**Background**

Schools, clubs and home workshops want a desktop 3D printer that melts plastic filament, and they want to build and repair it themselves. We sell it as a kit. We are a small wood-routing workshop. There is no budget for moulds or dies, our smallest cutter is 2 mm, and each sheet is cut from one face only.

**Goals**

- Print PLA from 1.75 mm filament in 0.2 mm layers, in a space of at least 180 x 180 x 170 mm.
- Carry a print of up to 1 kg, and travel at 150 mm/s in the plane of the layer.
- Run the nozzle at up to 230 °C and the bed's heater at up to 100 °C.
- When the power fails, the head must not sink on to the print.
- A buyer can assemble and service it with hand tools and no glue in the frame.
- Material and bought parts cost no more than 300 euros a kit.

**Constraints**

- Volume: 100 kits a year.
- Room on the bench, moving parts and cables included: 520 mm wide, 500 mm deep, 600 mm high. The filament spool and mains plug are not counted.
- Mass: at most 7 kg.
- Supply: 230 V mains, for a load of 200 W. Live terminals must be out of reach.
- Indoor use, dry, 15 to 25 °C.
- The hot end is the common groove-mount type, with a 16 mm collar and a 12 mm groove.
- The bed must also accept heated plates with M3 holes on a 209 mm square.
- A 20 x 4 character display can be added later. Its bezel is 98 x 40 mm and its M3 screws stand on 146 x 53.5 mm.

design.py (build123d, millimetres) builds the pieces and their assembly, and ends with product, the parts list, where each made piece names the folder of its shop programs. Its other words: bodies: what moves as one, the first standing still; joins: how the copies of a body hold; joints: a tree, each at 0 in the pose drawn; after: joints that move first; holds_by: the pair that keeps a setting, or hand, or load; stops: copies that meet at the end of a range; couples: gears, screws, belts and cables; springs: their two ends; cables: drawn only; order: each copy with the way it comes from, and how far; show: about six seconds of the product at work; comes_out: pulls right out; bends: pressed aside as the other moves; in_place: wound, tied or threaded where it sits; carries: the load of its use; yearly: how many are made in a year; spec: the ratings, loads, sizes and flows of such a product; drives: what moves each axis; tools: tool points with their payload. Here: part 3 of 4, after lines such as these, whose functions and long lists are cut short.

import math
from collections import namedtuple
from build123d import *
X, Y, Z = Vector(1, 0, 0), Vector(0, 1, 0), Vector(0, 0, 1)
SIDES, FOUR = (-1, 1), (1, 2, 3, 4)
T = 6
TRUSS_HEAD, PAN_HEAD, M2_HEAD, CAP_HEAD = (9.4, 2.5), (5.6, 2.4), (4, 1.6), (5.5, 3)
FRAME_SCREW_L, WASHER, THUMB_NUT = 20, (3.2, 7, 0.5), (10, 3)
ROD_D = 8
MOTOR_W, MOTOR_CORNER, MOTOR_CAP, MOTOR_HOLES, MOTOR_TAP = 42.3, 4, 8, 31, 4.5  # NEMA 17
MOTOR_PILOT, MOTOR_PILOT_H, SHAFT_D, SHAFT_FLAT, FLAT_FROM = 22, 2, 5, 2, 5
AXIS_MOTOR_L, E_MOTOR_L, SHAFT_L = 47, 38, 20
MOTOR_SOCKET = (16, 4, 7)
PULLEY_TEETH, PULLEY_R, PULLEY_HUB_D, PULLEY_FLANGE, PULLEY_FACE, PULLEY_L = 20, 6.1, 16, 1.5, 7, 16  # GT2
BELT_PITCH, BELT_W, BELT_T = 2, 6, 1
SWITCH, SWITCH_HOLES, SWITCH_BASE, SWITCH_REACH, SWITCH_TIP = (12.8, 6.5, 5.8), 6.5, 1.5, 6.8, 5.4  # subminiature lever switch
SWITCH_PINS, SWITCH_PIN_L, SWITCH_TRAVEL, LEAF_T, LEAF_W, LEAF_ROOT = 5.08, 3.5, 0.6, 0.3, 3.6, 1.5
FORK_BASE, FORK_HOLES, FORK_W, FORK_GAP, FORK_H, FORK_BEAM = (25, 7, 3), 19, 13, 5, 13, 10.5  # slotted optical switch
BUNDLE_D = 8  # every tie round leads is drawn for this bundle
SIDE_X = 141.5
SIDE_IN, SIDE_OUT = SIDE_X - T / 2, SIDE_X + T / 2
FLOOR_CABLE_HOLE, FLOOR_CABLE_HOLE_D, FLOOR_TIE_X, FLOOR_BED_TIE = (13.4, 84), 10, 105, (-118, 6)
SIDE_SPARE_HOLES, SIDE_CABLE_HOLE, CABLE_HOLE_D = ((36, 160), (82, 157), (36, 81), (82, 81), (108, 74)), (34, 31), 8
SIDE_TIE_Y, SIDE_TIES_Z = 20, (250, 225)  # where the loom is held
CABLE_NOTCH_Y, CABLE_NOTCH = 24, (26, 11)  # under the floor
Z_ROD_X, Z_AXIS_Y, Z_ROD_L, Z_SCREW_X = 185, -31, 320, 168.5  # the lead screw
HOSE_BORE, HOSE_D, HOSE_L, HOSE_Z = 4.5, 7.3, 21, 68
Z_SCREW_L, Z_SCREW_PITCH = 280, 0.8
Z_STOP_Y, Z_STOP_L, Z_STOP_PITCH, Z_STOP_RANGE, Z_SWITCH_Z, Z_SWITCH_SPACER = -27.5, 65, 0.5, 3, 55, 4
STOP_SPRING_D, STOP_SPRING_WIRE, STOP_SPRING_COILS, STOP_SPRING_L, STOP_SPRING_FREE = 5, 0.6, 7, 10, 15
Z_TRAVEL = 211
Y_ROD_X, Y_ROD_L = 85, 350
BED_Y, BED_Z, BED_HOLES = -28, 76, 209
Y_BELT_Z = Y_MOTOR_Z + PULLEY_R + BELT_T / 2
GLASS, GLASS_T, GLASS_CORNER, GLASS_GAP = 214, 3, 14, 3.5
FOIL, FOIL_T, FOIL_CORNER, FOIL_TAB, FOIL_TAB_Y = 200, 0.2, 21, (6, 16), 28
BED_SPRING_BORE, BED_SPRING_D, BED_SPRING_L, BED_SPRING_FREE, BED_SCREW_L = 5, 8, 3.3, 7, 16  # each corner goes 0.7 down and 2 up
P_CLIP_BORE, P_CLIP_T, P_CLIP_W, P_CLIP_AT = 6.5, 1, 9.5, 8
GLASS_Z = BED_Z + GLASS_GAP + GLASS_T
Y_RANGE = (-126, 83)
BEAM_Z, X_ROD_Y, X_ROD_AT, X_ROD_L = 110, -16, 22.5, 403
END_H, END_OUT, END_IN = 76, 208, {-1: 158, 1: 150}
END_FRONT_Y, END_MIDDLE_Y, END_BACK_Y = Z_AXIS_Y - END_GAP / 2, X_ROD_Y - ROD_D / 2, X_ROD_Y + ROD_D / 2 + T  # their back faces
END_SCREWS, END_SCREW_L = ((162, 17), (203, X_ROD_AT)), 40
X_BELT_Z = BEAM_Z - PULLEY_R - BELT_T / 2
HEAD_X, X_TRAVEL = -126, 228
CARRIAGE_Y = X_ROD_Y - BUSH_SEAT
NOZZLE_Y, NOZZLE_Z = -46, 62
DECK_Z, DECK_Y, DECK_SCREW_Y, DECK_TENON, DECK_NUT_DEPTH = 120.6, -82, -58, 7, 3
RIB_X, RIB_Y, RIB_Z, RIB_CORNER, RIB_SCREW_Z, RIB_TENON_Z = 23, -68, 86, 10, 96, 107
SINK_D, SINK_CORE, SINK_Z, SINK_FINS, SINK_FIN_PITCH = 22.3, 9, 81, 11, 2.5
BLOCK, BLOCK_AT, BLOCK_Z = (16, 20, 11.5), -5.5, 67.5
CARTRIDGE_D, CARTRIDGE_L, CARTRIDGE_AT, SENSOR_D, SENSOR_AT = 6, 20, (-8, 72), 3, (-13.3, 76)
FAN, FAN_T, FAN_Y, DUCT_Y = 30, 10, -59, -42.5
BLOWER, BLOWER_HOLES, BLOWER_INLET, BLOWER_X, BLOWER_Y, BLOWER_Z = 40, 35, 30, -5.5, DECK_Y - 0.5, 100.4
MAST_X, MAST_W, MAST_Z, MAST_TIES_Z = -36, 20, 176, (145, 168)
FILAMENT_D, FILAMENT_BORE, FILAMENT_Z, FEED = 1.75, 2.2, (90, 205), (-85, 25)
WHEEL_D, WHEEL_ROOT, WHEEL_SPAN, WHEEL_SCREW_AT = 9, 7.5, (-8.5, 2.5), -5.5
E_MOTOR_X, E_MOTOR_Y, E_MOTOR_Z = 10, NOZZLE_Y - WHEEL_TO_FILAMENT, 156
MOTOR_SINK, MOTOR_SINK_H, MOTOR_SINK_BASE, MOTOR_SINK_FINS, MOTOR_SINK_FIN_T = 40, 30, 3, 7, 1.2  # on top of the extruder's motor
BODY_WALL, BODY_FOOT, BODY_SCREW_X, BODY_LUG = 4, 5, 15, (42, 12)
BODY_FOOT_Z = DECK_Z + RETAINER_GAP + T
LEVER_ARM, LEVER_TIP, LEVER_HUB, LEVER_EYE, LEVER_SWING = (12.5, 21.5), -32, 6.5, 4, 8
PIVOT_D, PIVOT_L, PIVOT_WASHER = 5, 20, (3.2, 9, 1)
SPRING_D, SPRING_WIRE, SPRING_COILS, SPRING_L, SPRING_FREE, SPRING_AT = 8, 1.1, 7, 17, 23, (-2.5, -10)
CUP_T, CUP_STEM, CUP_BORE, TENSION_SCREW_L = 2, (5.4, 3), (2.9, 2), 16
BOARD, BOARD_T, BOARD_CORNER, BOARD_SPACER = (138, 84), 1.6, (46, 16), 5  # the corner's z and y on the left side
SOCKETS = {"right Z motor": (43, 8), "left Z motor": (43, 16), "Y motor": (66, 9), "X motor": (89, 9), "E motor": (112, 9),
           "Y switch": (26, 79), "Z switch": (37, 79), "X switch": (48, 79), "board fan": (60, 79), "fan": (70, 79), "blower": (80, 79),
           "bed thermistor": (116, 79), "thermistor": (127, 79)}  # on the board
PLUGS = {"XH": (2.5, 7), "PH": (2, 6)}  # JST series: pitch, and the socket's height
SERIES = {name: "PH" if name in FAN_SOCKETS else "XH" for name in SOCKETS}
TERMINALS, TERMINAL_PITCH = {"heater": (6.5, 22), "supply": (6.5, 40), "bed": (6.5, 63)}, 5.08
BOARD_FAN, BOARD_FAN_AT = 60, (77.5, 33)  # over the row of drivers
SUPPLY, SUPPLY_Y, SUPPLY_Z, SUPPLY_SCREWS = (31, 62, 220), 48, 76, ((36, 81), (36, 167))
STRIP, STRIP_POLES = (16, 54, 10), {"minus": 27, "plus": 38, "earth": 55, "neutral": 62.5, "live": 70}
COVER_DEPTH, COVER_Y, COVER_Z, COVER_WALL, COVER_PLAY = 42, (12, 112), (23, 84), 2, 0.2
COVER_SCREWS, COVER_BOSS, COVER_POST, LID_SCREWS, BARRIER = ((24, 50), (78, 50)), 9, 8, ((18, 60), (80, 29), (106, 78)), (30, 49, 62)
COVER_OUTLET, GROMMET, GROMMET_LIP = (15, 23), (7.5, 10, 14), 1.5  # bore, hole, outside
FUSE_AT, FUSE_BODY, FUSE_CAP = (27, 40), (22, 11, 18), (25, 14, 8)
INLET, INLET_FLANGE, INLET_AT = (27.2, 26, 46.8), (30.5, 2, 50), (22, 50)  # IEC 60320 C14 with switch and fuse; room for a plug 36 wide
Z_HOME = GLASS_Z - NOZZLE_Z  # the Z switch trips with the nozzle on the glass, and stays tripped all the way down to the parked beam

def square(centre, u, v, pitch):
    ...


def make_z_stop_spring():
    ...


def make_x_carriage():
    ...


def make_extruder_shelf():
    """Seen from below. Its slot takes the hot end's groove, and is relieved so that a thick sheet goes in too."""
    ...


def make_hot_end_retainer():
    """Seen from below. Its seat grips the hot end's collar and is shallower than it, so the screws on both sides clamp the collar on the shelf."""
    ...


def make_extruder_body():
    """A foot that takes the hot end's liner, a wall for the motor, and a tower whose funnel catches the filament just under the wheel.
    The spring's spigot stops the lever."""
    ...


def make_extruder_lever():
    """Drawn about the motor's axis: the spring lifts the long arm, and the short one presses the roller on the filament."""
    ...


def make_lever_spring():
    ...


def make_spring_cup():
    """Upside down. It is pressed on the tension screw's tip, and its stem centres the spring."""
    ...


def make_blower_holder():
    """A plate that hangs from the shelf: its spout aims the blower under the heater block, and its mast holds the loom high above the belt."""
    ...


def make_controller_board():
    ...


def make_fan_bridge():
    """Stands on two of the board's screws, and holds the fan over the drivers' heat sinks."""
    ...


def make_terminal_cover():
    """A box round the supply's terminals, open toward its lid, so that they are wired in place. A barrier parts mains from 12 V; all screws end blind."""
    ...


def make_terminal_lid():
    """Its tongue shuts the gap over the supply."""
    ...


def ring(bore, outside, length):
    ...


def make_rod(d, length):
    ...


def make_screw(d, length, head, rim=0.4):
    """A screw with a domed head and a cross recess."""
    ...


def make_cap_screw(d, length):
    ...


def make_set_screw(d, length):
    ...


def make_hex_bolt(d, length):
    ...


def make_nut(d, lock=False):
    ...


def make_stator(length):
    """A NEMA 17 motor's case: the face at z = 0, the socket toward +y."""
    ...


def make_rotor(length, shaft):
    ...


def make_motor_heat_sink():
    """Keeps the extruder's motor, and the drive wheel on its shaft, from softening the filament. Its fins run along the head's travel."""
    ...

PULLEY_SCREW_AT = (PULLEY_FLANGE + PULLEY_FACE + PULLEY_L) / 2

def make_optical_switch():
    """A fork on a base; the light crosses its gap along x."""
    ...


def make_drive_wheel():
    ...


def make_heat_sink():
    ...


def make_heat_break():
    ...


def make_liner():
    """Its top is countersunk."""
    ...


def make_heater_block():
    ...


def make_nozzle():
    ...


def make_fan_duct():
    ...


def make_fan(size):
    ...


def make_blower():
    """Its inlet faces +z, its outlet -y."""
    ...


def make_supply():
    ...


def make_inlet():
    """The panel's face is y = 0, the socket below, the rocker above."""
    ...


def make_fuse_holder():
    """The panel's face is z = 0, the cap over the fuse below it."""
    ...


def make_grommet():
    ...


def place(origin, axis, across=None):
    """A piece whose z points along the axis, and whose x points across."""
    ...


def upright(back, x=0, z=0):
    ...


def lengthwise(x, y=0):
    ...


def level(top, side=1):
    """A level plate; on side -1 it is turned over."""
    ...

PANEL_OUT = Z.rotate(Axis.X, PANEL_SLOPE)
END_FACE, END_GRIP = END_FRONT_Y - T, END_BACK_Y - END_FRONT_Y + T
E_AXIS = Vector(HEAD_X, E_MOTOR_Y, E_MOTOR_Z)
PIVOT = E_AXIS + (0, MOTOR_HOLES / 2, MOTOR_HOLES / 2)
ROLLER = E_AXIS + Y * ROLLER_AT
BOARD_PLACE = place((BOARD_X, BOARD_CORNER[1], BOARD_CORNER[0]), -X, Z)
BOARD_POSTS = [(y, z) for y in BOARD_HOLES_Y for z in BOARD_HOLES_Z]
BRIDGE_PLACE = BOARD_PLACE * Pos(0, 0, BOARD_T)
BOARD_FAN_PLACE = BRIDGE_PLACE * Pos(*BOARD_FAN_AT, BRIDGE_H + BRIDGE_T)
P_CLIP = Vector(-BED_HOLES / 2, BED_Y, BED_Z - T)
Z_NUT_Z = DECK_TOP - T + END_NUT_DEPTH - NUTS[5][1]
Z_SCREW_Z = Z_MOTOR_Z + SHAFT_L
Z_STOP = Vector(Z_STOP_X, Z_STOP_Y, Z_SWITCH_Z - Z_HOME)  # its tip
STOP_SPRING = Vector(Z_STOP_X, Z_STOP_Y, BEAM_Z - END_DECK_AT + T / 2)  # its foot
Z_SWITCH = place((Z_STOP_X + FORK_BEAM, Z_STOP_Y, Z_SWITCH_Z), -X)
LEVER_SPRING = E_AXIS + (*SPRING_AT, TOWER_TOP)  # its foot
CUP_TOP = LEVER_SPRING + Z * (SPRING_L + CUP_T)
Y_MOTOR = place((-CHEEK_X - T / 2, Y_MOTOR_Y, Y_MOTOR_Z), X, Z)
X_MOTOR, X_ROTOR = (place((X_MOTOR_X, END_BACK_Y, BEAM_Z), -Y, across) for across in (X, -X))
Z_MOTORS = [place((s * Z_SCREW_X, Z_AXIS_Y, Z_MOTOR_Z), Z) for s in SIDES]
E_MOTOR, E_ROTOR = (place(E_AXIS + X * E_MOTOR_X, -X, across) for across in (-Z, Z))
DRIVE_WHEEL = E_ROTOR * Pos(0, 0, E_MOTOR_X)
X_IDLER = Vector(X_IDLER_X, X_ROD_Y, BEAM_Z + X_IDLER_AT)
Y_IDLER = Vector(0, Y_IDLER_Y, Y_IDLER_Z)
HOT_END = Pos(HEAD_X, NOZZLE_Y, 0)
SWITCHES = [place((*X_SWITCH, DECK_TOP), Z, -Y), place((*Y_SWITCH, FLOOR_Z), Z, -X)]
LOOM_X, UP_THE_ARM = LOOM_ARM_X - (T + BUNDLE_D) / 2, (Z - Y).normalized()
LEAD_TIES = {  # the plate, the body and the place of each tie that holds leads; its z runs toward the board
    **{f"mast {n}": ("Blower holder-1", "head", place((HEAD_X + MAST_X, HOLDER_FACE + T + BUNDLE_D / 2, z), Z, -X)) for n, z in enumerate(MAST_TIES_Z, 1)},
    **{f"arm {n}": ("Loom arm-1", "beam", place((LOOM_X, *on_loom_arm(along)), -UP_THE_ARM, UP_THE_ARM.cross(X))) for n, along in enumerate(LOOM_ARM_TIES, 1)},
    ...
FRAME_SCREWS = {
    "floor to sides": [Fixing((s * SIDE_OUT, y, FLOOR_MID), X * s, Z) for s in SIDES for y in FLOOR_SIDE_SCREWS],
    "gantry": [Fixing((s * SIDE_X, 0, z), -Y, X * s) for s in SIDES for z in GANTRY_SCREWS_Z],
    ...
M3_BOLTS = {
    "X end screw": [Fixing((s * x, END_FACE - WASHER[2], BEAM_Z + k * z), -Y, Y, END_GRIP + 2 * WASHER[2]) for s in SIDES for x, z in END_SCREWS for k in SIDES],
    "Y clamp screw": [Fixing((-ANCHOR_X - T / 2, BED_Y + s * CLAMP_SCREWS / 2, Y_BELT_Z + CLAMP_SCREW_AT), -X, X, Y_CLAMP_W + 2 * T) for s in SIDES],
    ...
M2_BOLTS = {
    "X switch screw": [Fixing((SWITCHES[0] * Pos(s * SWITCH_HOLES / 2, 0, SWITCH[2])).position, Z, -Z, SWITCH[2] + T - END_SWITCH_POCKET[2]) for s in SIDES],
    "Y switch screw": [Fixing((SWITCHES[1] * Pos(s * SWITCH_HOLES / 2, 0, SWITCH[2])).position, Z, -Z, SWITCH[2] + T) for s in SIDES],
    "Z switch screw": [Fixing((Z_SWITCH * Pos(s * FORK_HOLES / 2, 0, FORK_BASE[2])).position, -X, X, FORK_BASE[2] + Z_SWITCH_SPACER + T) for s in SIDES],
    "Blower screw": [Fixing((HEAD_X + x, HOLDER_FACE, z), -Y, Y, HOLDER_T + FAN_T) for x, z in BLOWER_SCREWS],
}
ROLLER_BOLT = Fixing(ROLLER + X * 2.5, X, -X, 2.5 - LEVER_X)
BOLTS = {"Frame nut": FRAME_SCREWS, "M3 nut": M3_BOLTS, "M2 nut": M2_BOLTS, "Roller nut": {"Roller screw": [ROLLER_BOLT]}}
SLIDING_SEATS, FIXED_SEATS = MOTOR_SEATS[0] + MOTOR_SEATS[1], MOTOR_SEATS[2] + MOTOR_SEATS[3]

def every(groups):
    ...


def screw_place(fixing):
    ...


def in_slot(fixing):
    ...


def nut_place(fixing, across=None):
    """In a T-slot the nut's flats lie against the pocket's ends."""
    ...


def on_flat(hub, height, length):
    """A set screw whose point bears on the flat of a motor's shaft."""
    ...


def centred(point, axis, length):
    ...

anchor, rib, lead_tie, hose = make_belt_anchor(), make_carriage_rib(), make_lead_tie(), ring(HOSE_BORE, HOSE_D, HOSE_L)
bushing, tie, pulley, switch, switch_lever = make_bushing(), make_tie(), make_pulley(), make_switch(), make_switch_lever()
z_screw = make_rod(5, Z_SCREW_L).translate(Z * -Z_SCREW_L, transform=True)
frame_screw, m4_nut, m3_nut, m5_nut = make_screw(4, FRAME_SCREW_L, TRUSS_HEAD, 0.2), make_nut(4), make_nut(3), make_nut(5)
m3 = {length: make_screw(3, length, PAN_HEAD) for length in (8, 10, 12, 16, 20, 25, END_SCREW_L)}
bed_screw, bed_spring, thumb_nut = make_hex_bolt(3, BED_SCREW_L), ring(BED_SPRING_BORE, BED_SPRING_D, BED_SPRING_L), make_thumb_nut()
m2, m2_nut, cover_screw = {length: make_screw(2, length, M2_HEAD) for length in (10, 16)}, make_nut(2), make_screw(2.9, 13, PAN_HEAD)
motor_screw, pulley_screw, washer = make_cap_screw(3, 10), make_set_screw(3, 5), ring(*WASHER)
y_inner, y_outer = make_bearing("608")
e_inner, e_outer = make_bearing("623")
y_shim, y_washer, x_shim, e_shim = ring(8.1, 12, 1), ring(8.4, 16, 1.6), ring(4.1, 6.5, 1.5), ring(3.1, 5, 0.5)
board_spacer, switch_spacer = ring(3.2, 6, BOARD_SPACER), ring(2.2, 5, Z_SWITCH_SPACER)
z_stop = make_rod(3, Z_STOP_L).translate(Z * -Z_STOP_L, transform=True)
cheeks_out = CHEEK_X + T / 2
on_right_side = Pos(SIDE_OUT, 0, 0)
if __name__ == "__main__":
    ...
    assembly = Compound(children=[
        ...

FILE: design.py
        place((X_IDLER.X, END_FACE, X_IDLER.Z), -Y) * make_screw(4, END_SCREW_L, TRUSS_HEAD, 0.2),  # X idler screw-1
        place((X_IDLER.X, END_BACK_Y, X_IDLER.Z), Y, Z) * m4_nut,  # X idler nut-1
        centred(Y_IDLER, X, 7) * y_inner,  # Y idler inner ring-1
        centred(Y_IDLER, X, 7) * y_outer,  # Y idler outer ring-1
        *[place(Y_IDLER + X * 3.5 * s, X * s) * y_shim for s in SIDES],  # Y idler shim
        *[place(Y_IDLER + X * cheeks_out * s, X * s) * y_washer for s in SIDES],  # Y idler washer
        place(Y_IDLER + X * (cheeks_out + 1.6), X) * make_hex_bolt(8, 35),  # Y idler bolt-1
        place(Y_IDLER - X * (cheeks_out + 1.6), -X) * make_nut(8, lock=True),  # Y idler nut-1
        *[Pos(s * Z_SCREW_X, Z_AXIS_Y, HOSE_Z) * hose for s in SIDES],  # Z coupling
        *[Pos(s * Z_SCREW_X, Z_AXIS_Y, Z_SCREW_Z + Z_SCREW_L) * z_screw for s in SIDES],  # Z lead screw
        *[Pos(s * Z_SCREW_X, Z_AXIS_Y, Z_NUT_Z) * m5_nut for s in SIDES],  # Z nut
        Pos(Z_STOP + Z * Z_STOP_L) * z_stop,  # Z stop-1
        *[Pos(STOP_SPRING + Z * z) * m3_nut for z in (-T, STOP_SPRING_L + THUMB_NUT[1])],  # Z stop nut
        Pos(STOP_SPRING) * make_z_stop_spring(),  # Z stop spring-1
        Pos(STOP_SPRING + Z * STOP_SPRING_L) * thumb_nut,  # Z stop wheel-1
        # head
        upright(CARRIAGE_Y, HEAD_X) * make_x_carriage(),  # X carriage-1
        *[lengthwise(HEAD_X + s * RIB_X) * rib for s in SIDES],  # Carriage rib
        Pos(HEAD_X, 0, 0) * level(DECK_Z, -1) * make_extruder_shelf(),  # Extruder shelf-1
        HOT_END * level(BODY_FOOT_Z, -1) * make_hot_end_retainer(),  # Hot end retainer-1
        Pos(HEAD_X, 0, 0) * make_extruder_body(),  # Extruder body-1
        E_MOTOR * make_stator(E_MOTOR_L),  # Extruder motor-1
        E_ROTOR * make_rotor(E_MOTOR_L, SHAFT_L),  # Extruder rotor-1
        Pos(E_AXIS + (E_MOTOR_X, 0, MOTOR_W / 2)) * make_motor_heat_sink(),  # Motor heat sink-1
        *[place(p, -X) * m3[8] for p in square(E_AXIS + X * (E_MOTOR_X - BODY_WALL), Y, Z, MOTOR_HOLES)[:3]],  # Extruder motor screw
        DRIVE_WHEEL * make_drive_wheel(),  # Drive wheel-1
        on_flat(DRIVE_WHEEL, -WHEEL_SCREW_AT, 3) * make_set_screw(3, 3),  # Wheel set screw-1
        Pos(E_AXIS) * make_extruder_lever(),  # Extruder lever-1
        place(PIVOT + X * E_MOTOR_X, -X) * ring(3.2, PIVOT_D, PIVOT_L),  # Pivot sleeve-1
        place(PIVOT + X * (E_MOTOR_X - PIVOT_L), -X) * ring(*PIVOT_WASHER),  # Pivot washer-1
        place(PIVOT + X * (E_MOTOR_X - PIVOT_L - PIVOT_WASHER[2]), -X) * m3[25],  # Pivot screw-1
        centred(ROLLER, X, 4) * e_inner,  # Roller inner ring-1
        centred(ROLLER, X, 4) * e_outer,  # Roller outer ring-1
        *[place(ROLLER + X * 2 * s, X * s) * e_shim for s in SIDES],  # Roller shim
        Pos(LEVER_SPRING) * make_lever_spring(),  # Lever spring-1
        place(CUP_TOP, -Z) * make_spring_cup(),  # Spring cup-1
        HOT_END * make_heat_sink(),  # Heat sink-1
        HOT_END * make_heat_break(),  # Heat break-1
        HOT_END * make_liner(),  # Liner-1
        HOT_END * make_heater_block(),  # Heater block-1
        HOT_END * make_nozzle(),  # Nozzle-1
        HOT_END * centred(Vector(0, *CARTRIDGE_AT), X, CARTRIDGE_L) * make_rod(CARTRIDGE_D, CARTRIDGE_L),  # Heater cartridge-1
        HOT_END * centred(Vector(0, *SENSOR_AT), X, BLOCK[0]) * make_rod(SENSOR_D, BLOCK[0]),  # Thermistor-1
        HOT_END * make_fan_duct(),  # Fan duct-1
        place((HEAD_X, FAN_Y, SINK_Z + FAN / 2), -Y) * make_fan(FAN),  # Fan-1
        Pos(HEAD_X, 0, 0) * make_blower_holder(),  # Blower holder-1
        upright(BLOWER_Y, HEAD_X + BLOWER_X, BLOWER_Z) * make_blower(),  # Blower-1
        HOT_END * Pos(0, 0, FILAMENT_Z[0]) * make_rod(FILAMENT_D, FILAMENT_Z[1] - FILAMENT_Z[0]),  # Filament-1
        # electrics
        *[seat * switch for seat in SWITCHES],  # Home switch
        *[seat * switch_lever for seat in SWITCHES],  # Switch lever
        Z_SWITCH * make_optical_switch(),  # Z home switch-1
        *[screw_place(f) * m2[10] for f in M2_BOLTS["X switch screw"]],  # X switch screw
        *[screw_place(f) * m2[16] for f in M2_BOLTS["Y switch screw"]],  # Y switch screw
        *[screw_place(f) * m2[16] for f in M2_BOLTS["Z switch screw"]],  # Z switch screw
        *[screw_place(f) * m2[16] for f in M2_BOLTS["Blower screw"]],  # Blower screw
        *[place(f.at + X * FORK_BASE[2], X) * switch_spacer for f in M2_BOLTS["Z switch screw"]],  # Z switch spacer
        *[seat * lead_tie for _, _, seat in LEAD_TIES.values()],  # Lead tie
        *[nut_place(f, Y if f.out == Z else Z) * m2_nut for f in every(M2_BOLTS)],  # M2 nut
        BOARD_PLACE * make_controller_board(),  # Controller board-1
        *[place((-SIDE_OUT, y, z), -X) * board_spacer for y, z in BOARD_POSTS],  # Board spacer
        BRIDGE_PLACE * make_fan_bridge(),  # Fan bridge-1
        BOARD_FAN_PLACE * make_fan(BOARD_FAN),  # Board fan-1
        on_right_side * make_supply(),  # Power supply-1
        *[place((SIDE_IN, y, z), -X) * m3[10] for y, z in SUPPLY_SCREWS],  # Supply screw
        on_right_side * make_terminal_cover(),  # Terminal cover-1
        *[place((SIDE_IN, y, z), -X) * cover_screw for y, z in COVER_SCREWS],  # Cover screw
        on_right_side * make_terminal_lid(),  # Terminal lid-1
        *[place((SIDE_OUT + COVER_DEPTH + COVER_WALL, y, z), X) * cover_screw for y, z in LID_SCREWS],  # Lid screw
        on_right_side * Pos(INLET_AT[0], COVER_Y[1], INLET_AT[1]) * make_inlet(),  # Mains inlet-1
        on_right_side * Pos(*FUSE_AT, COVER_Z[0]) * make_fuse_holder(),  # Fuse holder-1
        on_right_side * Pos(*COVER_OUTLET, COVER_Z[0]) * make_grommet(),  # Grommet-1
        # M3 screws with nuts
        *[screw_place(f) * m3[END_SCREW_L] for f in M3_BOLTS["X end screw"]],  # X end screw
        *[screw_place(f) * Pos(0, 0, -depth) * washer for f in M3_BOLTS["X end screw"] for depth in (WASHER[2], f.grip)],  # X end washer
        *[screw_place(f) * m3[25] for f in M3_BOLTS["Y clamp screw"]],  # Y clamp screw
        *[screw_place(f) * m3[20] for f in M3_BOLTS["X clamp screw"]],  # X clamp screw
        *[screw_place(f) * m3[20] for f in M3_BOLTS["Extruder screw"]],  # Extruder screw
        *[screw_place(f) * Pos(0, 0, -WASHER[2]) * washer for f in M3_BOLTS["Extruder screw"]],  # Extruder washer
        *[screw_place(f) * m3[10] for f in M3_BOLTS["Holder screw"]],  # Holder screw
        *[screw_place(f) * make_cap_screw(3, TENSION_SCREW_L) for f in M3_BOLTS["Tension screw"]],  # Tension screw
        *[screw_place(f) * m3[12] for f in M3_BOLTS["P-clip screw"]],  # P-clip screw
        screw_place(ROLLER_BOLT) * m3[20],  # Roller screw-1
        nut_place(ROLLER_BOLT) * make_nut(3, lock=True),  # Roller nut-1
        *[screw_place(f) * m3[16] for f in M3_BOLTS["Board screw"]],  # Board screw
        *[screw_place(f) * m3[20] for f in M3_BOLTS["Bridge screw"]],  # Bridge screw
        *[screw_place(f) * m3[16] for f in M3_BOLTS["Fan screw"]],  # Fan screw
        *[nut_place(f) * m3_nut for f in every(M3_BOLTS)],  # M3 nut
    ])


# ---------------------------------------------------------------- the product

def copies(name, *numbers):
    return [f"{name}-{n}" for n in numbers or (1,)]


def ones(*names):
    return [f"{name}-1" for name in names]


def bolts(key):
    """The fixing, the screw's name and the nut's name of each bolt in a group."""
    nut, groups = next(item for item in BOLTS.items() if key in item[1])
    before = sum(len(groups[k]) for k in list(groups)[:list(groups).index(key)])
    return [(f, f"Frame screw-{before + n}" if groups is FRAME_SCREWS else f"{key}-{n}", f"{nut}-{before + n}") for n, f in enumerate(groups[key], 1)]


def bolted(*keys):
    return [name for key in keys for _, *names in bolts(key) for name in names]


def put(names, way, travel):
    return {"put": names if isinstance(names, list) else [names], "from": way, "travel": travel}


def each_side(name, travel, way=X):
    return [put(f"{name}-{n}", way * s, travel) for n, s in enumerate(SIDES, 1)]


def fasten(key, length=FRAME_SCREW_L):
    """A nut goes into its T-slot before the screw; a plain nut follows its screw."""
    steps = []
    for f, screw, nut in bolts(key):
        pair = [put(nut, f.nut_from, 20), put(screw, f.out, length + 1)]
        steps += pair if in_slot(f) else pair[::-1]
    return steps


def nuts(key):
    return [nut for _, _, nut in bolts(key)]


def motor_steps(n, way, travel):
    numbers = range(4 * n - 3, 4 * n + 1)
    washers = [put(copies("Motor washer", *numbers), -way, 2)] if 4 * n <= len(SLIDING_SEATS) else []
    return [put([f"Axis motor-{n}", f"Axis rotor-{n}"], way, travel), *washers, put(copies("Motor screw", *numbers), -way, 11)]


def end_steps(name):
    return [{"put": ones(f"{name} back")}, put(ones(f"{name} top", f"{name} bottom"), -Y, 10)]


def closing_steps(name, n):
    return [put(f"{name} middle-1", -Y, 25), put(f"Z nut-{n}", -Z, END_H), put(f"Bushing-{2 * n + 5}", -Y, 20), put(f"Bushing-{2 * n + 6}", -Y, 20),
            put([f"Inner packer-{n}", f"Outer packer-{n}"], -Y, 12)]


def clamping_steps(n):
    """The four screws of an X end, with a washer at each end."""
    washers = range(8 * n - 7, 8 * n + 1)
    _, screws, their_nuts = zip(*bolts("X end screw")[4 * n - 4:4 * n])
    return [put(copies("X end washer", *washers[::2]), -Y, 2), put(list(screws), -Y, END_SCREW_L + 1),
            put(copies("X end washer", *washers[1::2]), Y, 5), put(list(their_nuts), Y, 5)]


def lead_ties(body):
    return [f"Lead tie-{n}" for n, (_, on, _) in enumerate(LEAD_TIES.values(), 1) if on == body]


def thread(d, pitch, start, end, male=False):
    return {"male": male, "d": d, "pitch": pitch, "from": start, "to": end}


def made(name, material="MDF", finish="MDF", **more):
    return {"folder": name.lower().replace(" ", "_"), "material": material, "finish": finish, **more}

def bought(name, finish, material, grams=None, **more):
    return {"bought": name, "finish": finish, "material": material, **({"grams": grams} if grams else {}), **more}


def machine_screw(kind, d, pitch, length):
    return bought(f"{kind} M{d}x{length}, cross recess", "zinc steel", "steel", threads=[thread(d, pitch, (0, 0, 0), (0, 0, -length), True)])


PLATES = ["Floor", "Side", "Gantry", "Front wall", "Rear wall", "Idler cheek", "Y motor plate", "Y rod keeper", "Display cheek", "Display face",
          "Shelf gusset", "Z motor shelf", "Top bracket", "Z rod keeper", "Bed carriage", "Belt anchor", "X carriage", "Carriage rib", "Extruder shelf",
          "Hot end retainer", "Loom arm"]
END_PLATES = [f"{end} end {plate}" for end in ("Motor", "Idler") for plate in ("front", "middle", "back", "top", "bottom")]
CATALOGUE = {
    "Frame nut": "ISO4032 M4", "M3 nut": "ISO4032 M3", "M2 nut": "ISO4032 M2", "Z nut": "ISO4032 M5",
    "Z lead screw": f"ROD M5x{Z_SCREW_L}", "Z stop": f"ROD M3x{Z_STOP_L}", "Z stop nut": "ISO4032 M3", "Roller nut": "ISO10511 M3",
    "Levelling screw": f"ISO4017 M3x{BED_SCREW_L}", "X idler nut": "ISO4032 M4",
    "Y idler bolt": "ISO4017 M8x35", "Y idler nut": "ISO7040 M8", "Y idler washer": "ISO7089 M8",
    "Motor washer": "ISO7089 M3", "X end washer": "ISO7089 M3", "Extruder washer": "ISO7089 M3",
    "Motor screw": "ISO4762 M3x10", "Tension screw": f"ISO4762 M3x{TENSION_SCREW_L}",
    "Supply screw": "ISO7045 M3x10", "Extruder motor screw": "ISO7045 M3x8", "Pivot screw": "ISO7045 M3x25", "Holder screw": "ISO7045 M3x10",
    "Y clamp screw": "ISO7045 M3x25", "X clamp screw": "ISO7045 M3x20", "Extruder screw": "ISO7045 M3x20", "P-clip screw": "ISO7045 M3x12",
    "Roller screw": "ISO7045 M3x20", "Board screw": "ISO7045 M3x16", "Bridge screw": "ISO7045 M3x20", "Fan screw": "ISO7045 M3x16",
    "Cover screw": "TAPPING 2.9x13", "Lid screw": "TAPPING 2.9x13",
    "X switch screw": "ISO7045 M2x10", "Y switch screw": "ISO7045 M2x16", "Z switch screw": "ISO7045 M2x16", "Blower screw": "ISO7045 M2x16",
    "Pulley set screw": "ISO4026 M3x5", "Wheel set screw": "ISO4026 M3x3",
    **{f"{name} {race} ring": f"BEARING {size}" for name, size in (("X idler", 624), ("Y idler", 608), ("Roller", 623)) for race in ("inner", "outer")},
}
AXIS_MOTOR = "NEMA 17 stepper motor 42 x 47, 1.8 deg, 1.7 A, 0.55 N m"
E_MOTOR_NAME = "NEMA 17 stepper motor 42 x 38, 1.8 deg, 1.7 A, 0.4 N m"
SWITCH_NAME = "subminiature lever microswitch (limit switch), 1 A"
HOT_END_NAME = "groove-mount hot end for 1.75 filament, 0.4 nozzle, with 12 V 40 W cartridge and 100 k thermistor"
SINK_FAN_NAME = "30 mm fan 12 V 1 W on a clip-on duct for a 22 mm heat sink"
HOT_END_PARTS = {"Heat sink": ("aluminium", "aluminium 6061-T6"), "Heat break": ("stainless steel", "stainless steel 304"),
                 "Heater block": ("aluminium", "aluminium 6061-T6"), "Nozzle": ("brass", "brass C360"),
                 "Heater cartridge": ("stainless steel", "stainless steel 304"), "Thermistor": ("copper", "copper"),
                 "Liner": ("white plastic", "PTFE")}
MOTOR_THREADS = [thread(3, 0.5, p, p - Z * MOTOR_TAP) for p in square((0, 0, 0), X, Y, MOTOR_HOLES)]
BELT_MM = PULLEY_TEETH * BELT_PITCH  # travel in one turn of the motor
MOTOR_LEAD, SIGNAL_LEAD, SWITCH_WIRE, HEATER_LEAD = (3, "black rubber"), (2, "black rubber"), (1.2, "black plastic"), (2.5, "red rubber")
SUPPLY_WIRE, BED_WIRE, MAINS_WIRE, LOOM, BED_LOOM = 3.4, 3, 2.2, (BUNDLE_D, "black plastic"), (P_CLIP_BORE, "black plastic")


def directed(point):
    return point if isinstance(point, tuple) and len(point) == 2 else (point, None)


def cable(kind, *runs):
    """A cable through runs of points, each on one body. A point may bring its direction; else it follows its neighbours."""
    stops = [(body, *directed(p)) for body, *points in runs for p in points]
    spots = [Vector(p) for _, p, _ in stops]
    through = []
    for k, (body, _, way) in enumerate(stops):
        if way is None:
            way = (spots[k] - spots[k - 1]).normalized() + (spots[k + 1] - spots[k]).normalized()
        through.append([body, spots[k], Vector(way).normalized()])
    return {"d": kind[0], "finish": kind[1], "through": through}


def plug(name):
    return (BOARD_PLACE * Pos(*SOCKETS[name], BOARD_T + PLUGS[SERIES[name]][1])).position


def into_socket(name, *shift):
    """The last two points of a lead: it arches over the board from the side given by shift, and ends in its plug."""
    return (plug(name) + (-12, *shift), -Vector(0, *shift)), (plug(name), X)


def into_terminal(name, pole=0):
    return (BOARD_PLACE * Pos(1, TERMINALS[name][1] + pole * TERMINAL_PITCH / 2, BOARD_T + 4)).position, Z


def at_strip(pole, way):
    return (SIDE_OUT + T + STRIP[0] / 2, STRIP_POLES[pole], SUPPLY_Z - STRIP[2]), Z * way


def at_fuse(pole, way):
    return (SIDE_OUT + FUSE_AT[0] + pole * FUSE_BODY[0] / 4, FUSE_AT[1], COVER_Z[0] + FUSE_BODY[2]), Z * way


def from_motor(motor, length):
    socket = motor * Pos(0, MOTOR_W / 2 + MOTOR_SOCKET[1], MOTOR_SOCKET[2] / 2 - length)
    return socket.position, Plane(socket).y_dir


def switch_leads(seat, body, *runs):
    """Two wires side by side, from the switch's common and its normally closed pin."""
    pins = {s: seat * Pos(s * SWITCH_PINS, -SWITCH_BASE - SWITCH_PIN_L, SWITCH[2] / 2) for s in SIDES}
    return [cable(SWITCH_WIRE, [body, (pin.position, -Plane(pin).y_dir)], *[shifted(PAIR_APART * s, *run) for run in runs]) for s, pin in pins.items()]


def shifted(by, body, *points):
    return [body, *[(Vector(p) + by, way) for p, way in map(directed, points)]]


def on_head(*points):
    return shifted(X * HEAD_X, "head", *points)


def in_notch(side, y=0):
    """Where leads pass under a side."""
    return (side * SIDE_X, CABLE_NOTCH_Y + y, CABLE_NOTCH[1] / 2), -X


def in_tie(name, *offset):
    seat = LEAD_TIES[name][2]
    return (seat * Pos(*offset or (0, 0))).position, Plane(seat).z_dir


def supply_wire(colour, pole, *start):
    """One of the two 12 V wires, from the terminal cover under the floor to the board."""
    aside = pole * SUPPLY_WIRE / 2
    outlet = (SIDE_OUT + COVER_OUTLET[0], COVER_OUTLET[1] + aside, COVER_Z[0]), -Z
    return cable((SUPPLY_WIRE, colour), ["frame", *start, outlet, in_notch(1, aside), in_tie("right", -aside, -1.4), in_tie("left", -aside, -1.4),
                                         in_notch(-1, aside), ((-160, 42 + aside, 8), Y), into_terminal("supply", pole)])


# The head's leads gather on its mast. Their loom, stiffened by a 3 mm nylon rod, stands in an arch before the Z rod, far above belt and bed:
# 345 long, where the head's far end asks 315. It runs back along the loom arm, takes in the leads of the X motor and switch, and loops to the left side.
LOOM_END = (-SIDE_OUT - BUNDLE_D / 2, SIDE_TIE_Y, SIDE_TIES_Z[1] - 8), -Z
LOOM_ARCH = (((-146, -86, 270), Z), ((-186, -88, 318), -X), ((-230, -88, 258), -Z))
LOOM_LOOP = (((-212, 84, 225), (0, 0, 1)), ((-182, 46, 300), (1, -1, 0)))
# The bed's leads are clamped under its left edge, and roll in a loop on the floor beside the Y rod.
BED_TAB = Vector(-(FOIL + FOIL_TAB[0]) / 2, BED_Y + FOIL_TAB_Y, GLASS_Z - GLASS_T - FOIL_T)
BED_CLAMPED, BED_LOOM_END = P_CLIP + (P_CLIP_AT, 0, -P_CLIP_BORE / 2 - P_CLIP_T), ((-SIDE_OUT - 2, *SIDE_CABLE_HOLE), -X)
BOARD_FAN_LEAD = BOARD_FAN_PLACE * Pos(-BOARD_FAN / 4, BOARD_FAN / 2, FAN_T / 2)
PAIR_APART = Vector(0.7, 0, 1.25)

product = {
    "name": "RepRap 3D printer, MDF frame",
    "yearly": 100,
    "pieces": {
        **{name: made(name) for name in PLATES + END_PLATES},
        **{name: made(name, "PETG", "black plastic") for name in ("X belt clamp", "Y belt clamp", "Inner packer", "Outer packer", "Fan bridge")},
        "Extruder body": made("Extruder body", "ABS", "#b08d62 plastic"),
        "Extruder lever": made("Extruder lever", "ABS", "#b08d62 plastic"),
        "Spring cup": made("Spring cup", "ABS", "#b08d62 plastic"),
        "Blower holder": made("Blower holder", "ABS", "#b08d62 plastic"),
        "Bed corner": made("Bed corner", "PA12", "#b08d62 plastic"),
        **{name: made(name, "ABS V0", "black plastic") for name in ("Terminal cover", "Terminal lid")},
        **{name: made(name, "spring steel", "steel") for name in ("Lever spring", "Z stop spring")},
        "Controller board": made("Controller board", "FR4", "green"),
        **{name: {"bought": size} for name, size in CATALOGUE.items()},
        "Frame screw": machine_screw("truss head screw", 4, 0.7, FRAME_SCREW_L),
        "X idler screw": machine_screw("truss head screw", 4, 0.7, END_SCREW_L),
        "X end screw": machine_screw("pan head screw DIN 7985", 3, 0.5, END_SCREW_L),
        **{f"{axis} rod": bought(f"linear shaft {ROD_D} h6 x {length}, hardened and chromed", "chrome", "hardened shaft steel")
           for axis, length in (("X", X_ROD_L), ("Y", Y_ROD_L), ("Z", Z_ROD_L))},
        "Bushing": bought("linear ball bushing LM8UU", "steel", "bearing steel 100Cr6", 13),
        **{name: bought("cable tie 2.5 x 100", "#e6dfcf plastic", "PA6", flexible=True) for name in ("Cable tie", "Lead tie")},
        "Axis motor": bought(AXIS_MOTOR, "dark grey paint", "steel", 345, threads=MOTOR_THREADS),
        "Axis rotor": bought(AXIS_MOTOR, "steel", "steel"),
        "Extruder motor": bought(E_MOTOR_NAME, "dark grey paint", "steel", 270, threads=MOTOR_THREADS),
        "Extruder rotor": bought(E_MOTOR_NAME, "steel", "steel"),
        "Motor heat sink": bought(f"finned heat sink {MOTOR_SINK} x {MOTOR_SINK} x {MOTOR_SINK_H}, black anodised, 8 K/W", "black", "aluminium 6063-T6"),
        "Pulley": bought("GT2 pulley, 20 teeth, 5 bore", "aluminium", "aluminium 6061-T6",
                         threads=[thread(3, 0.5, (PULLEY_HUB_D / 2, 0, PULLEY_SCREW_AT), (SHAFT_D / 2, 0, PULLEY_SCREW_AT))]),
        "X belt": bought("GT2 toothed belt, 2 mm pitch, 6 wide, 830 long", "black rubber", "rubber CR"),
        "Y belt": bought("GT2 toothed belt, 2 mm pitch, 6 wide, 628 long", "black rubber", "rubber CR"),
        "Drive wheel": bought("MK8 toothed filament drive wheel, 9 x 11, 5 bore", "stainless steel", "stainless steel 303",
                              threads=[thread(3, 0.5, (WHEEL_D / 2, 0, -WHEEL_SCREW_AT), (SHAFT_D / 2, 0, -WHEEL_SCREW_AT))]),
        "X idler shim": bought("spacer 4 x 6.5 x 1.5", "steel", "steel"),
        "X idler spacer": bought("spacer 4.2 x 7 x 10", "aluminium", "aluminium 6061-T6"),
        "Y idler shim": bought("shim ring 8 x 12 x 1", "steel", "steel"),
        "Roller shim": bought("shim ring 3 x 5 x 0.5", "steel", "steel"),
        "Pivot sleeve": bought(f"spacer 3.2 x {PIVOT_D} x {PIVOT_L}", "brass", "brass C360"),
        "Pivot washer": bought("heavy washer DIN 7349 M3, 3.2 x 9 x 1", "zinc steel", "steel"),
        "Z switch spacer": bought(f"spacer 2.2 x 5 x {Z_SWITCH_SPACER}", "aluminium", "aluminium 6061-T6"),
        "Board spacer": bought(f"nylon spacer 3.2 x 6 x {BOARD_SPACER}", "white plastic", "PA6"),
        "Z coupling": bought(f"polyurethane hose {HOSE_BORE} x 7, {HOSE_L} long", "#d8d2c4 rubber", "TPU"),
        "Levelling spring": bought(f"crest-to-crest wave spring {BED_SPRING_D} x {BED_SPRING_BORE}, {BED_SPRING_FREE} free, 5 N/mm", "stainless steel",
                                   "stainless spring steel 301", 0.2),
        **{name: bought("knurled thumb nut M3, 10 x 3", "brass", "brass C360", threads=[thread(3, 0.5, (0, 0, 0), (0, 0, THUMB_NUT[1]))])
           for name in ("Levelling nut", "Z stop wheel")},
        "Bed glass": bought(f"borosilicate bed glass {GLASS} x {GLASS} x {GLASS_T} with cut corners", "clear", "glass"),
        "Bed heater": bought(f"self-adhesive clear polyester foil heater {FOIL} x {FOIL}, 12 V 120 W, with 100 k thermistor and thermal fuse", "clear", "PET"),
        "Glass clip": bought("glass frame spring clip, 10 wide", "stainless steel", "stainless spring steel 301", flexible=True),
        "P-clip": bought("nylon cable P-clip 6.5", "black plastic", "PA6"),
        "Fan duct": bought(SINK_FAN_NAME, "black plastic", "PC"),
        "Fan": bought(SINK_FAN_NAME, "black plastic", "PBT-GF30"),
        "Blower": bought("radial blower 40 x 40 x 10, 12 V 1.2 W", "black plastic", "PBT-GF30", 12),
        "Board fan": bought("fan 60 x 60 x 10, 12 V 1.5 W", "black plastic", "PBT-GF30", 25),
        **{name: bought(HOT_END_NAME, *look) for name, look in HOT_END_PARTS.items()},
        "Filament": bought("PLA filament 1.75", "white plastic", "PLA"),
        "Home switch": bought(SWITCH_NAME, "black plastic", "PBT-GF30", 1),
        "Switch lever": bought(SWITCH_NAME, "stainless steel", "stainless spring steel 301", flexible=True),
        "Z home switch": bought("slotted optical limit switch, 5 mm gap, 5 V, open collector", "black plastic", "PBT-GF30", 2),
        "Power supply": bought("enclosed switching power supply 230 V to 12 V 29 A 350 W", "aluminium", "aluminium 5052-H32", 680,
                               threads=[thread(3, 0.5, (0, y, z), (T - 1, y, z)) for y, z in SUPPLY_SCREWS]),
        "Mains inlet": bought("snap-in IEC C14 mains inlet with rocker switch and 4 A fuse, 250 V", "black plastic", "PA6-GF30 V0", 30),
        "Fuse holder": bought("snap-in panel holder for a blade fuse, 32 V 30 A, with 20 A fuse", "black plastic", "PA6-GF30 V0", 8),
        "Grommet": bought("rubber grommet, 7.5 bore, for a 10 hole in a 2 mm wall", "black rubber", "rubber EPDM"),
    },
    "bodies": {
        "frame": ["Floor-1"],
        "bed": [*ones("Bed carriage", "Bed glass", "Bed heater", "P-clip", "Y belt clamp"), *copies("Belt anchor", 1, 2),
                *bolted("anchors", "Y clamp screw", "P-clip screw"), *[f"{name}-{n}" for name in ("Bushing", "Cable tie") for n in (1, 2, 3)],
                *[f"{name}-{n}" for name in ("Levelling spring", "Levelling screw", "Levelling nut", "Bed corner", "Glass clip") for n in FOUR]],
        "beam": [*ones(*END_PLATES, "Axis motor", "X belt", "X idler inner ring", "X idler spacer", "X idler screw", "X idler nut", "Home switch", "Switch lever",
                       "Loom arm", "Z stop nut", "Z stop spring"),
                 *[f"{name}-{n}" for name in ("X rod", "Z nut", "X idler shim", "Inner packer", "Outer packer") for n in (1, 2)], *lead_ties("beam"),
                 *copies("Bushing", 7, 8, 9, 10), *copies("Motor screw", *FOUR), *copies("Motor washer", *FOUR), *copies("X end washer", *range(1, 17)),
                 *bolted("X end screw", "X switch screw", "loom arm")],
        "head": [*ones("X carriage", "Extruder shelf", "Hot end retainer", "Extruder body", "Extruder motor", "X belt clamp", "Pivot sleeve", "Pivot washer",
                       "Pivot screw", "Motor heat sink", "Lever spring", "Fan duct", "Fan", "Blower holder", "Blower", *HOT_END_PARTS), *lead_ties("head"),
                 *copies("Carriage rib", 1, 2), *copies("Extruder washer", 1, 2), *copies("Extruder motor screw", 1, 2, 3),
                 *[f"{name}-{n}" for name in ("Bushing", "Cable tie") for n in (4, 5, 6)],
                 *bolted("ribs", "extruder shelf", "X clamp screw", "Extruder screw", "Holder screw", "Blower screw")],
        "X rotor": ["Axis rotor-1", "Pulley-1", "Pulley set screw-1"],
        "Y rotor": ["Axis rotor-2", "Pulley-2", "Pulley set screw-2"],
        **{f"{name} Z rotor": [f"Axis rotor-{n + 2}", f"Z coupling-{n}", f"Z lead screw-{n}"] for n, name in enumerate(("left", "right"), 1)},
        "X idler": ["X idler outer ring-1"],
        "Y idler": ["Y idler outer ring-1"],
        "E rotor": ones("Extruder rotor", "Drive wheel", "Wheel set screw"),
        "lever": [*ones("Extruder lever", "Roller inner ring", "Spring cup"), *copies("Roller shim", 1, 2), *bolted("Roller screw", "Tension screw")],
        "roller": ["Roller outer ring-1"],
        "filament": ["Filament-1"],
        "Z stop": ["Z stop-1", "Z stop wheel-1", "Z stop nut-2"],
    },
    # The nuts of the X ends and the X idler, and all set screws, go in with thread lock; M3 screws through MDF take 0.15 N m.
    "joins": [
        # The Y rods' seats and the Z rods' lower seats are open on one side, and grip 260 degrees or more
        *[[f"Y rod-{n}", f"{wall} wall-1", "press"] for n in (1, 2) for wall in ("Front", "Rear")],
        *[[f"Z rod-{n}", f"{plate}-{n}", "press"] for n in (1, 2) for plate in ("Z motor shelf", "Top bracket")],
        *[[f"Cable tie-{n}", f"Bushing-{n}", "tie"] for n in range(1, 7)],
        *[[f"Cable tie-{n}", "Bed carriage-1" if n < 4 else "X carriage-1", "tie"] for n in range(1, 7)],
        *[[f"Lead tie-{n}", plate, "tie"] for n, (plate, _, _) in enumerate(LEAD_TIES.values(), 1)],
        *[[nut, piece, "press"] for key, piece in (("X clamp screw", "X carriage-1"), ("Holder screw", "Extruder shelf-1"), ("Extruder screw", "Extruder body-1"),
                                                   ("Tension screw", "Extruder lever-1")) for nut in nuts(key)],
        *[[f"Z coupling-{n}", shaft, "press"] for n in (1, 2) for shaft in (f"Axis rotor-{n + 2}", f"Z lead screw-{n}")],
        *[[f"Glass clip-{n}", piece, "clamp"] for n, corner in zip(FOUR, (4, 1, 3, 2)) for piece in ("Bed glass-1", f"Bed corner-{corner}")],
        ["Bed heater-1", "Bed glass-1", "glue"], ["Spring cup-1", "Tension screw-1", "press"], ["Fan duct-1", "Heat sink-1", "snap"],
        ["Heat sink-1", "Hot end retainer-1", "press"],
        ["Motor heat sink-1", "Extruder motor-1", "glue"],  # with heat-conducting, neutral-curing (alkoxy) silicone adhesive
        ["Z nut-1", "Motor end top-1", "press"], ["Z nut-2", "Idler end top-1", "press"], ["Z stop nut-1", "Motor end bottom-1", "press"],
        *[[part, "Terminal cover-1", "snap"] for part in ones("Mains inlet", "Fuse holder")],
    ],
    "joints": [
        {"name": "Y", "type": "slide", "on": "frame", "moves": "bed", "at": (0, BED_Y, Y_BELT_Z), "axis": Y, "range": (Y_RANGE[0], Y_RANGE[1] + SWITCH_TRAVEL)},
        {"name": "Z", "type": "slide", "on": "frame", "moves": "beam", "at": (-Z_ROD_X, Z_AXIS_Y, BEAM_Z), "axis": Z, "range": (0, Z_TRAVEL)},
        {"name": "X", "type": "slide", "on": "beam", "moves": "head", "at": (HEAD_X, X_ROD_Y, X_BELT_Z), "axis": X, "range": (-SWITCH_TRAVEL, X_TRAVEL),
         "after": {"Z": Z_HOME + 0.3}},  # at the first layer
        {"name": "X motor", "type": "hinge", "on": "beam", "moves": "X rotor", "at": X_MOTOR.position, "axis": -Y},
        {"name": "X idler", "type": "hinge", "on": "beam", "moves": "X idler", "at": X_IDLER, "axis": -Y},
        {"name": "Y motor", "type": "hinge", "on": "frame", "moves": "Y rotor", "at": Y_MOTOR.position, "axis": -X},
        {"name": "Y idler", "type": "hinge", "on": "frame", "moves": "Y idler", "at": Y_IDLER, "axis": -X},
        *[{"name": f"{name} Z motor", "type": "hinge", "on": "frame", "moves": f"{name} Z rotor", "at": motor.position, "axis": Z}
          for name, motor in zip(("left", "right"), Z_MOTORS)],
        {"name": "E", "type": "hinge", "on": "head", "moves": "E rotor", "at": E_AXIS, "axis": -X},
        {"name": "lever", "type": "hinge", "on": "head", "moves": "lever", "at": PIVOT, "axis": X, "range": (0, LEVER_SWING)},
        {"name": "roller", "type": "hinge", "on": "lever", "moves": "roller", "at": ROLLER, "axis": X},
        {"name": "feed", "type": "slide", "on": "head", "moves": "filament", "at": (HEAD_X, NOZZLE_Y, E_MOTOR_Z), "axis": -Z, "range": FEED, "comes_out": True},
        # The stop is the flag of the Z switch, drawn as set for the first layer. Its wheel moves the home by 0.5 a turn, and its spring holds it.
        {"name": "Z stop", "type": "screw", "on": "beam", "moves": "Z stop", "at": Z_STOP, "axis": -Z, "pitch": Z_STOP_PITCH,
         "range": [s * 360 * Z_STOP_RANGE / Z_STOP_PITCH for s in SIDES], "holds_by": ["Z stop spring-1", "Z stop wheel-1"]},
    ],
    "stops": [{"joint": "lever", "at": LEVER_SWING, "between": ["Spring cup-1", "Extruder body-1"]}],
    "couples": [
        {"follows": "X motor", "drive": "X", "ratio": 360 / BELT_MM, "between": ["Pulley-1", "X belt clamp-1"], "belt": "X belt-1"},
        {"follows": "X idler", "drive": "X motor", "between": ["X idler outer ring-1", "Pulley-1"], "belt": "X belt-1"},
        {"follows": "Y motor", "drive": "Y", "ratio": 360 / BELT_MM, "between": ["Pulley-2", "Y belt clamp-1"], "belt": "Y belt-1"},
        {"follows": "Y idler", "drive": "Y motor", "between": ["Y idler outer ring-1", "Pulley-2"], "belt": "Y belt-1"},
        *[{"follows": f"{name} Z motor", "drive": "Z", "ratio": -360 / Z_SCREW_PITCH, "between": [f"Z lead screw-{n}", f"Z nut-{n}"]}
          for n, name in enumerate(("left", "right"), 1)],
        {"follows": "feed", "drive": "E", "between": ["Filament-1", "Drive wheel-1"], "friction": True},
        {"follows": "roller", "drive": "feed", "between": ["Roller outer ring-1", "Filament-1"], "friction": True},
    ],
    "bends": [["Switch lever-1", "X carriage-1"], ["Switch lever-2", "Belt anchor-2"]],
    "springs": [{"copy": "Lever spring-1", "from": ["head", LEVER_SPRING], "to": ["lever", LEVER_SPRING + Z * SPRING_L]},
                {"copy": "Z stop spring-1", "from": ["beam", STOP_SPRING], "to": ["Z stop", STOP_SPRING + Z * STOP_SPRING_L]}],
    "drives": [
        {"joint": "X", "by": ["Axis motor-1", "Axis rotor-1"], "rated": 40, "peak": 69, "speed": 150},
        {"joint": "Y", "by": ["Axis motor-2", "Axis rotor-2"], "rated": 40, "peak": 69, "speed": 150},
        {"joint": "Z", "by": ["Axis motor-3", "Axis rotor-3"], "rated": 150, "peak": 300, "speed": 3},  # the right motor shares the load
        {"joint": "E", "by": ["Extruder motor-1", "Extruder rotor-1"], "rated": 0.2, "peak": 0.3, "speed": 600},
    ],
    "tools": [{"on": "Nozzle-1", "at": (HEAD_X, NOZZLE_Y, NOZZLE_Z), "payload_kg": 0}, {"on": "Bed glass-1", "at": (0, BED_Y, GLASS_Z), "payload_kg": 1}],
    # Mains: 230 V through the inlet's 4 A fuse and switch, which stops everything; the supply's case is earthed.
    # 12 V: the 29 A supply is fused at 20 A inside the terminal cover, and feeds the board by 2 x 2.5 mm2 and a 24 A terminal.
    # There a 15 A fuse feeds the bed (10 A, own MOSFET, 2 x 1.5 mm2), a 7.5 A fuse all else (6.5 A), and a regulator gives 5 V, 0.2 A for logic and sensors.
    # X and Y motors: one A4988 each, 1.4 A a phase; E motor: one, 1.3 A; both Z motors share one, 0.7 A each; four cores of 0.35 mm2 with JST XH plugs.
    # The board fan blows on the drivers' heat sinks: 3 W at about 25 K/W leave each chip near 100 C.
    # Cartridge: 3.3 A, and blower: 0.1 A, each through a MOSFET. Sink fan and board fan: always on. Thermistors: PF0 and PF1. X, Y and Z switches: PB6, PG3, PB7.
    # The leads of both fans and the blower end in JST PH plugs, with 12 V on pin 1; those of switches and thermistors in JST XH, with the signal on pin 1.
    "cables": [
        *[cable((MAINS_WIRE, colour), ["frame", ((x, COVER_Y[1] - INLET[1], z), -Y), ((x, 68, z), -Y), bend, at_strip(pole, 1)])
          for pole, colour, x, z, bend in (("live", "brown plastic", 176, 58, ((167, 60, 49), -X)), ("neutral", "blue plastic", 176, 47, ((167, 57, 42), -X)),
                                           ("earth", "green plastic", 176, 36, ((167, 55, 35), -X)))],
        cable((SUPPLY_WIRE, "red plastic"), ["frame", at_strip("plus", -1), at_fuse(-1, -1)]),
        supply_wire("red plastic", 1, at_fuse(1, 1), ((170, 30, 53), (-1, -1, 0))),
        supply_wire("black plastic", -1, at_strip("minus", -1)),
        cable(MOTOR_LEAD, ["frame", from_motor(Z_MOTORS[0], AXIS_MOTOR_L), ((-Z_SCREW_X, 8, 16.5), Y), ((-172, 26, 40), Z), ((-171, 27, 74), Z), *into_socket("left Z motor", -2, -10)]),
        cable(MOTOR_LEAD, ["frame", from_motor(Z_MOTORS[1], AXIS_MOTOR_L), ((Z_SCREW_X, 3, 16.5), Y), (160, 15, 10), in_notch(1, -7), in_tie("right", 1.5, 1.6),
                           in_tie("left", 1.5, 1.6), in_notch(-1, -9), ((-170, 20, 40), Z), *into_socket("right Z motor", 0, -14)]),
        cable(MOTOR_LEAD, ["frame", from_motor(Y_MOTOR, AXIS_MOTOR_L), ((-54, 55, 24), -Z), (-66, 40, 8), in_tie("left", -1.5, 1.6), in_notch(-1, -5.5),
                           ((-175, 16, 40), Z), ((-174, 15, 84), Z), *into_socket("Y motor", -6, -12)]),
        *switch_leads(SWITCHES[1], "frame", ["frame", ((*FLOOR_CABLE_HOLE, 15), -Z), (4, 76, 6), ((-70, 26, 9), -X), in_tie("left"), in_notch(-1, 8),
                                             (-170, 70, 14), *into_socket("Y switch", 0, -16)]),
        *[cable((SWITCH_WIRE[0], colour), ["frame", ((Z_SWITCH * Pos(2 * k, FORK_BASE[1] / 2, FORK_BASE[2] / 2)).position, -Z)],
                shifted(PAIR_APART * k, "frame", ((-208, 3, 36), Y), (-190, 60, 40), *into_socket("Z switch", -6, -16)))
          for k, colour in enumerate(("white plastic", "black plastic", "red plastic"), -1)],
        *[cable(lead, ["bed", (BED_TAB + Y * y, -Z), (BED_TAB + (0, y, -10), -Z), (BED_CLAMPED + Y * P_CLIP_W, -Y)])
          for lead, y in (((BED_WIRE, "red rubber"), 5), ((BED_WIRE, "red rubber"), 0), (SIGNAL_LEAD, -5))],
        cable(BED_LOOM, ["bed", (BED_CLAMPED + Y * P_CLIP_W, -Y), (BED_CLAMPED - Y * P_CLIP_W, -Y), ((-106, -64, 61), -Y)],
              ["frame", ((-110, -102, 61), -Y), ((-113, -121, 42.5), -Z), ((-116, -102, 24), Y), in_tie("bed"), ((4 - SIDE_IN, *SIDE_CABLE_HOLE), -X), BED_LOOM_END]),
        *[cable((BED_WIRE, "red rubber"), ["frame", BED_LOOM_END, ((-162, 50, 30 - 2 * s), Y), into_terminal("bed", s)]) for s in SIDES],
        cable(SIGNAL_LEAD, ["frame", BED_LOOM_END, ((-168, 60, 36), Y), ((-166, 108, 80), Z), *into_socket("bed thermistor", 10, -12)]),
        cable(MOTOR_LEAD, ["beam", from_motor(X_MOTOR, AXIS_MOTOR_L), ((-240, 16, 156), -Y), ((-229, -5, 156), X), in_tie("tail")]),
        *switch_leads(SWITCHES[0], "beam", ["beam", ((-194, -19, 145.4), -X), ((-215, -19, 145.4), -X), (-225, -10, 152), in_tie("tail")]),
        cable(MOTOR_LEAD, ["head", from_motor(E_MOTOR, E_MOTOR_L)], on_head(((32, -92, 148), (-1, 0, -0.5)), ((-20, -85, 130), -X)), ["head", in_tie("mast 1")]),
        *[cable(lead, on_head(*start, ((MAST_X, DECK_Y - 3, DECK_Z), Z)), ["head", in_tie("mast 1")]) for lead, *start in (
            (HEATER_LEAD, ((-10, -54, 72), -X), (-30, -70, 78)), (SIGNAL_LEAD, ((-8, -59.3, 76), -X), (-28, -72, 84)),
            (SIGNAL_LEAD, ((-12, -69, 100), -Y), ((-24, -77, 102), -X)), (SIGNAL_LEAD, ((-25.5, -85, 104), -X)))],
        cable(LOOM, ["head", in_tie("mast 1"), in_tie("mast 2"), LOOM_ARCH[0]], ["beam", *LOOM_ARCH[1:], in_tie("arm 1"), in_tie("arm 2"), in_tie("tail")]),
        cable(LOOM, ["beam", in_tie("tail"), ((LOOM_X, 48, 158), Y)], ["frame", *LOOM_LOOP, in_tie("side 1"), in_tie("side 2"), LOOM_END]),
        cable(MOTOR_LEAD, ["frame", LOOM_END, ((-170, 22, 186), -Z), *into_socket("E motor", 0, 14)]),
        cable(MOTOR_LEAD, ["frame", LOOM_END, ((-170, 17, 186), -Z), ((-172, 17, 160), -Z), *into_socket("X motor", -5, 12)]),
        *[cable(HEATER_LEAD, ["frame", LOOM_END], shifted(X * (s * HEATER_LEAD[0] / 2), "frame", ((-162, 10, 186), -Z), ((-162, 10, 62), -Z), ((-159, 24, 36), Y)),
                ["frame", into_terminal("heater", s)]) for s in SIDES],
        cable(SIGNAL_LEAD, ["frame", LOOM_END, (-168, 55, 194), *into_socket("thermistor", -8, 12)]),
        *[cable(SIGNAL_LEAD, ["frame", LOOM_END, (-172, 52, 192), ((-176, 88, 165), -Z), *into_socket(name, -4, 14)]) for name in ("fan", "blower", "X switch")],
        *[cable((SWITCH_WIRE[0], colour), shifted(PAIR_APART * s, "frame", (BOARD_FAN_LEAD.position, Y), (plug("board fan"), X)))
          for s, colour in zip(SIDES, ("red plastic", "black plastic"))],
    ],
    "order": [
        {"group": "Y motor", "steps": [{"put": ["Y motor plate-1"]}, *motor_steps(2, -X, 30), put("Pulley-2", X, 20), put("Pulley set screw-2", Z, 7)]},
        {"put": ["Floor-1"]}, put(copies("Idler cheek", 1, 2), Z, 10), put("@Y motor", Z, 10),
        put(["Home switch-2", "Switch lever-2"], -Y, 20), *fasten("Y switch screw", 16),
        put("Y idler shim-1", Z, 35), put(ones("Y idler inner ring", "Y idler outer ring"), Z, 40), put("Y idler shim-2", Z, 35),
        *each_side("Y idler washer", 5), put("Y idler bolt-1", X, 36), put("Y idler nut-1", -X, 12),
        *each_side("Side", 10), *fasten("floor to sides"), {"put": ["Gantry-1"], "path": [(0, -8, 0), (0, 0, 70)]}, *fasten("gantry"),
        put("Front wall-1", -Y, 10), *fasten("front wall"),
        put(copies("Y rod keeper", 1, 2), -Y, 10), *fasten("Y keepers"), put(copies("Display cheek", 1, 2), -Y, 10), *fasten("display cheeks"),
        put("Display face-1", PANEL_OUT, 10), *fasten("display face"),
        put(copies("Shelf gusset", 1, 2), -Y, 10), *fasten("gussets"),
        put(copies("Z switch spacer", 1, 2), -X, 5), put("Z home switch-1", -X, 10), *fasten("Z switch screw"),
        put(copies("Z motor shelf", 1, 2), Z, 15), *fasten("shelves"),
        # The bed goes in with its rods, whose ends alone are pressed into the walls.
        {"group": "pane", "steps": [{"put": ["Bed glass-1"]}, put("Bed heater-1", -Z, 5)]},
        {"group": "bed", "steps": [
            {"put": ["Bed carriage-1"]}, put(copies("Belt anchor", 1, 2), -Z, 10), *fasten("anchors"),
            put(copies("Bushing", 1, 2, 3), -Z, 10), {"put": copies("Cable tie", 1, 2, 3), "in_place": "tied"},
            put("P-clip-1", -Z, 10), *fasten("P-clip screw", 12),
            put(copies("Levelling spring", *FOUR), Z, 5), put(copies("Bed corner", *FOUR), Z, 5), put(copies("Levelling screw", *FOUR), Z, BED_SCREW_L + 3),
            put(copies("Levelling nut", *FOUR), -Z, 7), put("@pane", Z, 10), put(copies("Glass clip", 1, 2), X, 8), put(copies("Glass clip", 3, 4), -X, 8),
            put(copies("Y rod", 1, 2), Y, Y_ROD_L)]},
        {"put": ["@bed"], "path": [(0, T + 1, 0), (0, 0, 60)]}, put("Rear wall-1", Y, 20), *fasten("rear wall"), *fasten("Y motor plate"),
        {"put": ["Y belt-1"], "in_place": "threaded"}, put("Y belt clamp-1", -Y, 40), *fasten("Y clamp screw", 25),
        # electrics; the terminals are wired before the lid goes on
        put(copies("Board spacer", *FOUR), -X, 5), put("Controller board-1", -X, 10), *fasten("Board screw", 16),
        {"group": "board fan", "steps": [{"put": ["Fan bridge-1"]}, put("Board fan-1", -X, 5), *fasten("Fan screw", 16)]},
        put("@board fan", -X, 30), *fasten("Bridge screw", 45),
        {"group": "mains", "steps": [{"put": ["Terminal cover-1"]}, put("Mains inlet-1", Y, 30), put("Fuse holder-1", -Z, 20), put("Grommet-1", -Z, 6)]},
        put("@mains", X, 10), put(copies("Cover screw", 1, 2), -X, 14), put("Power supply-1", Z, 20), put(copies("Supply screw", 1, 2), -X, 11),
        put("Terminal lid-1", X, 15), put(copies("Lid screw", 1, 2, 3), X, 14),
        # Z drive
        *motor_steps(3, -Z, 26), *motor_steps(4, -Z, 26), put(copies("Z coupling", 1, 2), Z, 15), put(copies("Z rod", 1, 2), Z, T + 1),
        # head
        {"group": "lever", "steps": [
            {"put": ["Extruder lever-1"]}, put("Roller shim-1", X, 5), put(ones("Roller inner ring", "Roller outer ring"), X, 10), put("Roller shim-2", X, 5),
            *fasten("Roller screw"), put(nuts("Tension screw"), -Z, 5), put("Tension screw-1", Z, TENSION_SCREW_L), put("Spring cup-1", -Z, 5)]},
        {"group": "blower", "steps": [{"put": ["Blower holder-1"]}, put("Blower-1", Y, 30), *fasten("Blower screw", 16)]},
        {"group": "head", "steps": [
            {"put": ["X carriage-1"]}, put(copies("Carriage rib", 1, 2), -Y, 10), *fasten("ribs"), put("Extruder shelf-1", -Y, 10), *fasten("extruder shelf"),
            put(nuts("X clamp screw"), -Y, 5), put(nuts("Holder screw"), -Z, 6),
            put(copies("Bushing", 4, 5, 6), Y, 10), {"put": copies("Cable tie", 4, 5, 6), "in_place": "tied"},
            put(ones(*HOT_END_PARTS), -Y, 50), put("Hot end retainer-1", Z, 25), put("Extruder body-1", Z, 16), put(nuts("Extruder screw"), Z, 5),
            put(copies("Extruder washer", 1, 2), -Z, 2), put(copies("Extruder screw", 1, 2), -Z, 21), put(ones("Fan duct", "Fan"), -Y, 30),
            put(ones("Extruder motor", "Extruder rotor"), X, 25), put(copies("Extruder motor screw", 1, 2, 3), -X, 9), put("Motor heat sink-1", Z, 5),
            put("Drive wheel-1", -X, 15), put("Wheel set screw-1", Z, 4), put("Lever spring-1", Z, 18), put("@lever", -X, 20),
            put("Pivot sleeve-1", -X, 21), put("Pivot washer-1", -X, 5), put("Pivot screw-1", -X, 26),
            put("@blower", -Y, 20), put(copies("Holder screw", 1, 2), Z, 11)]},
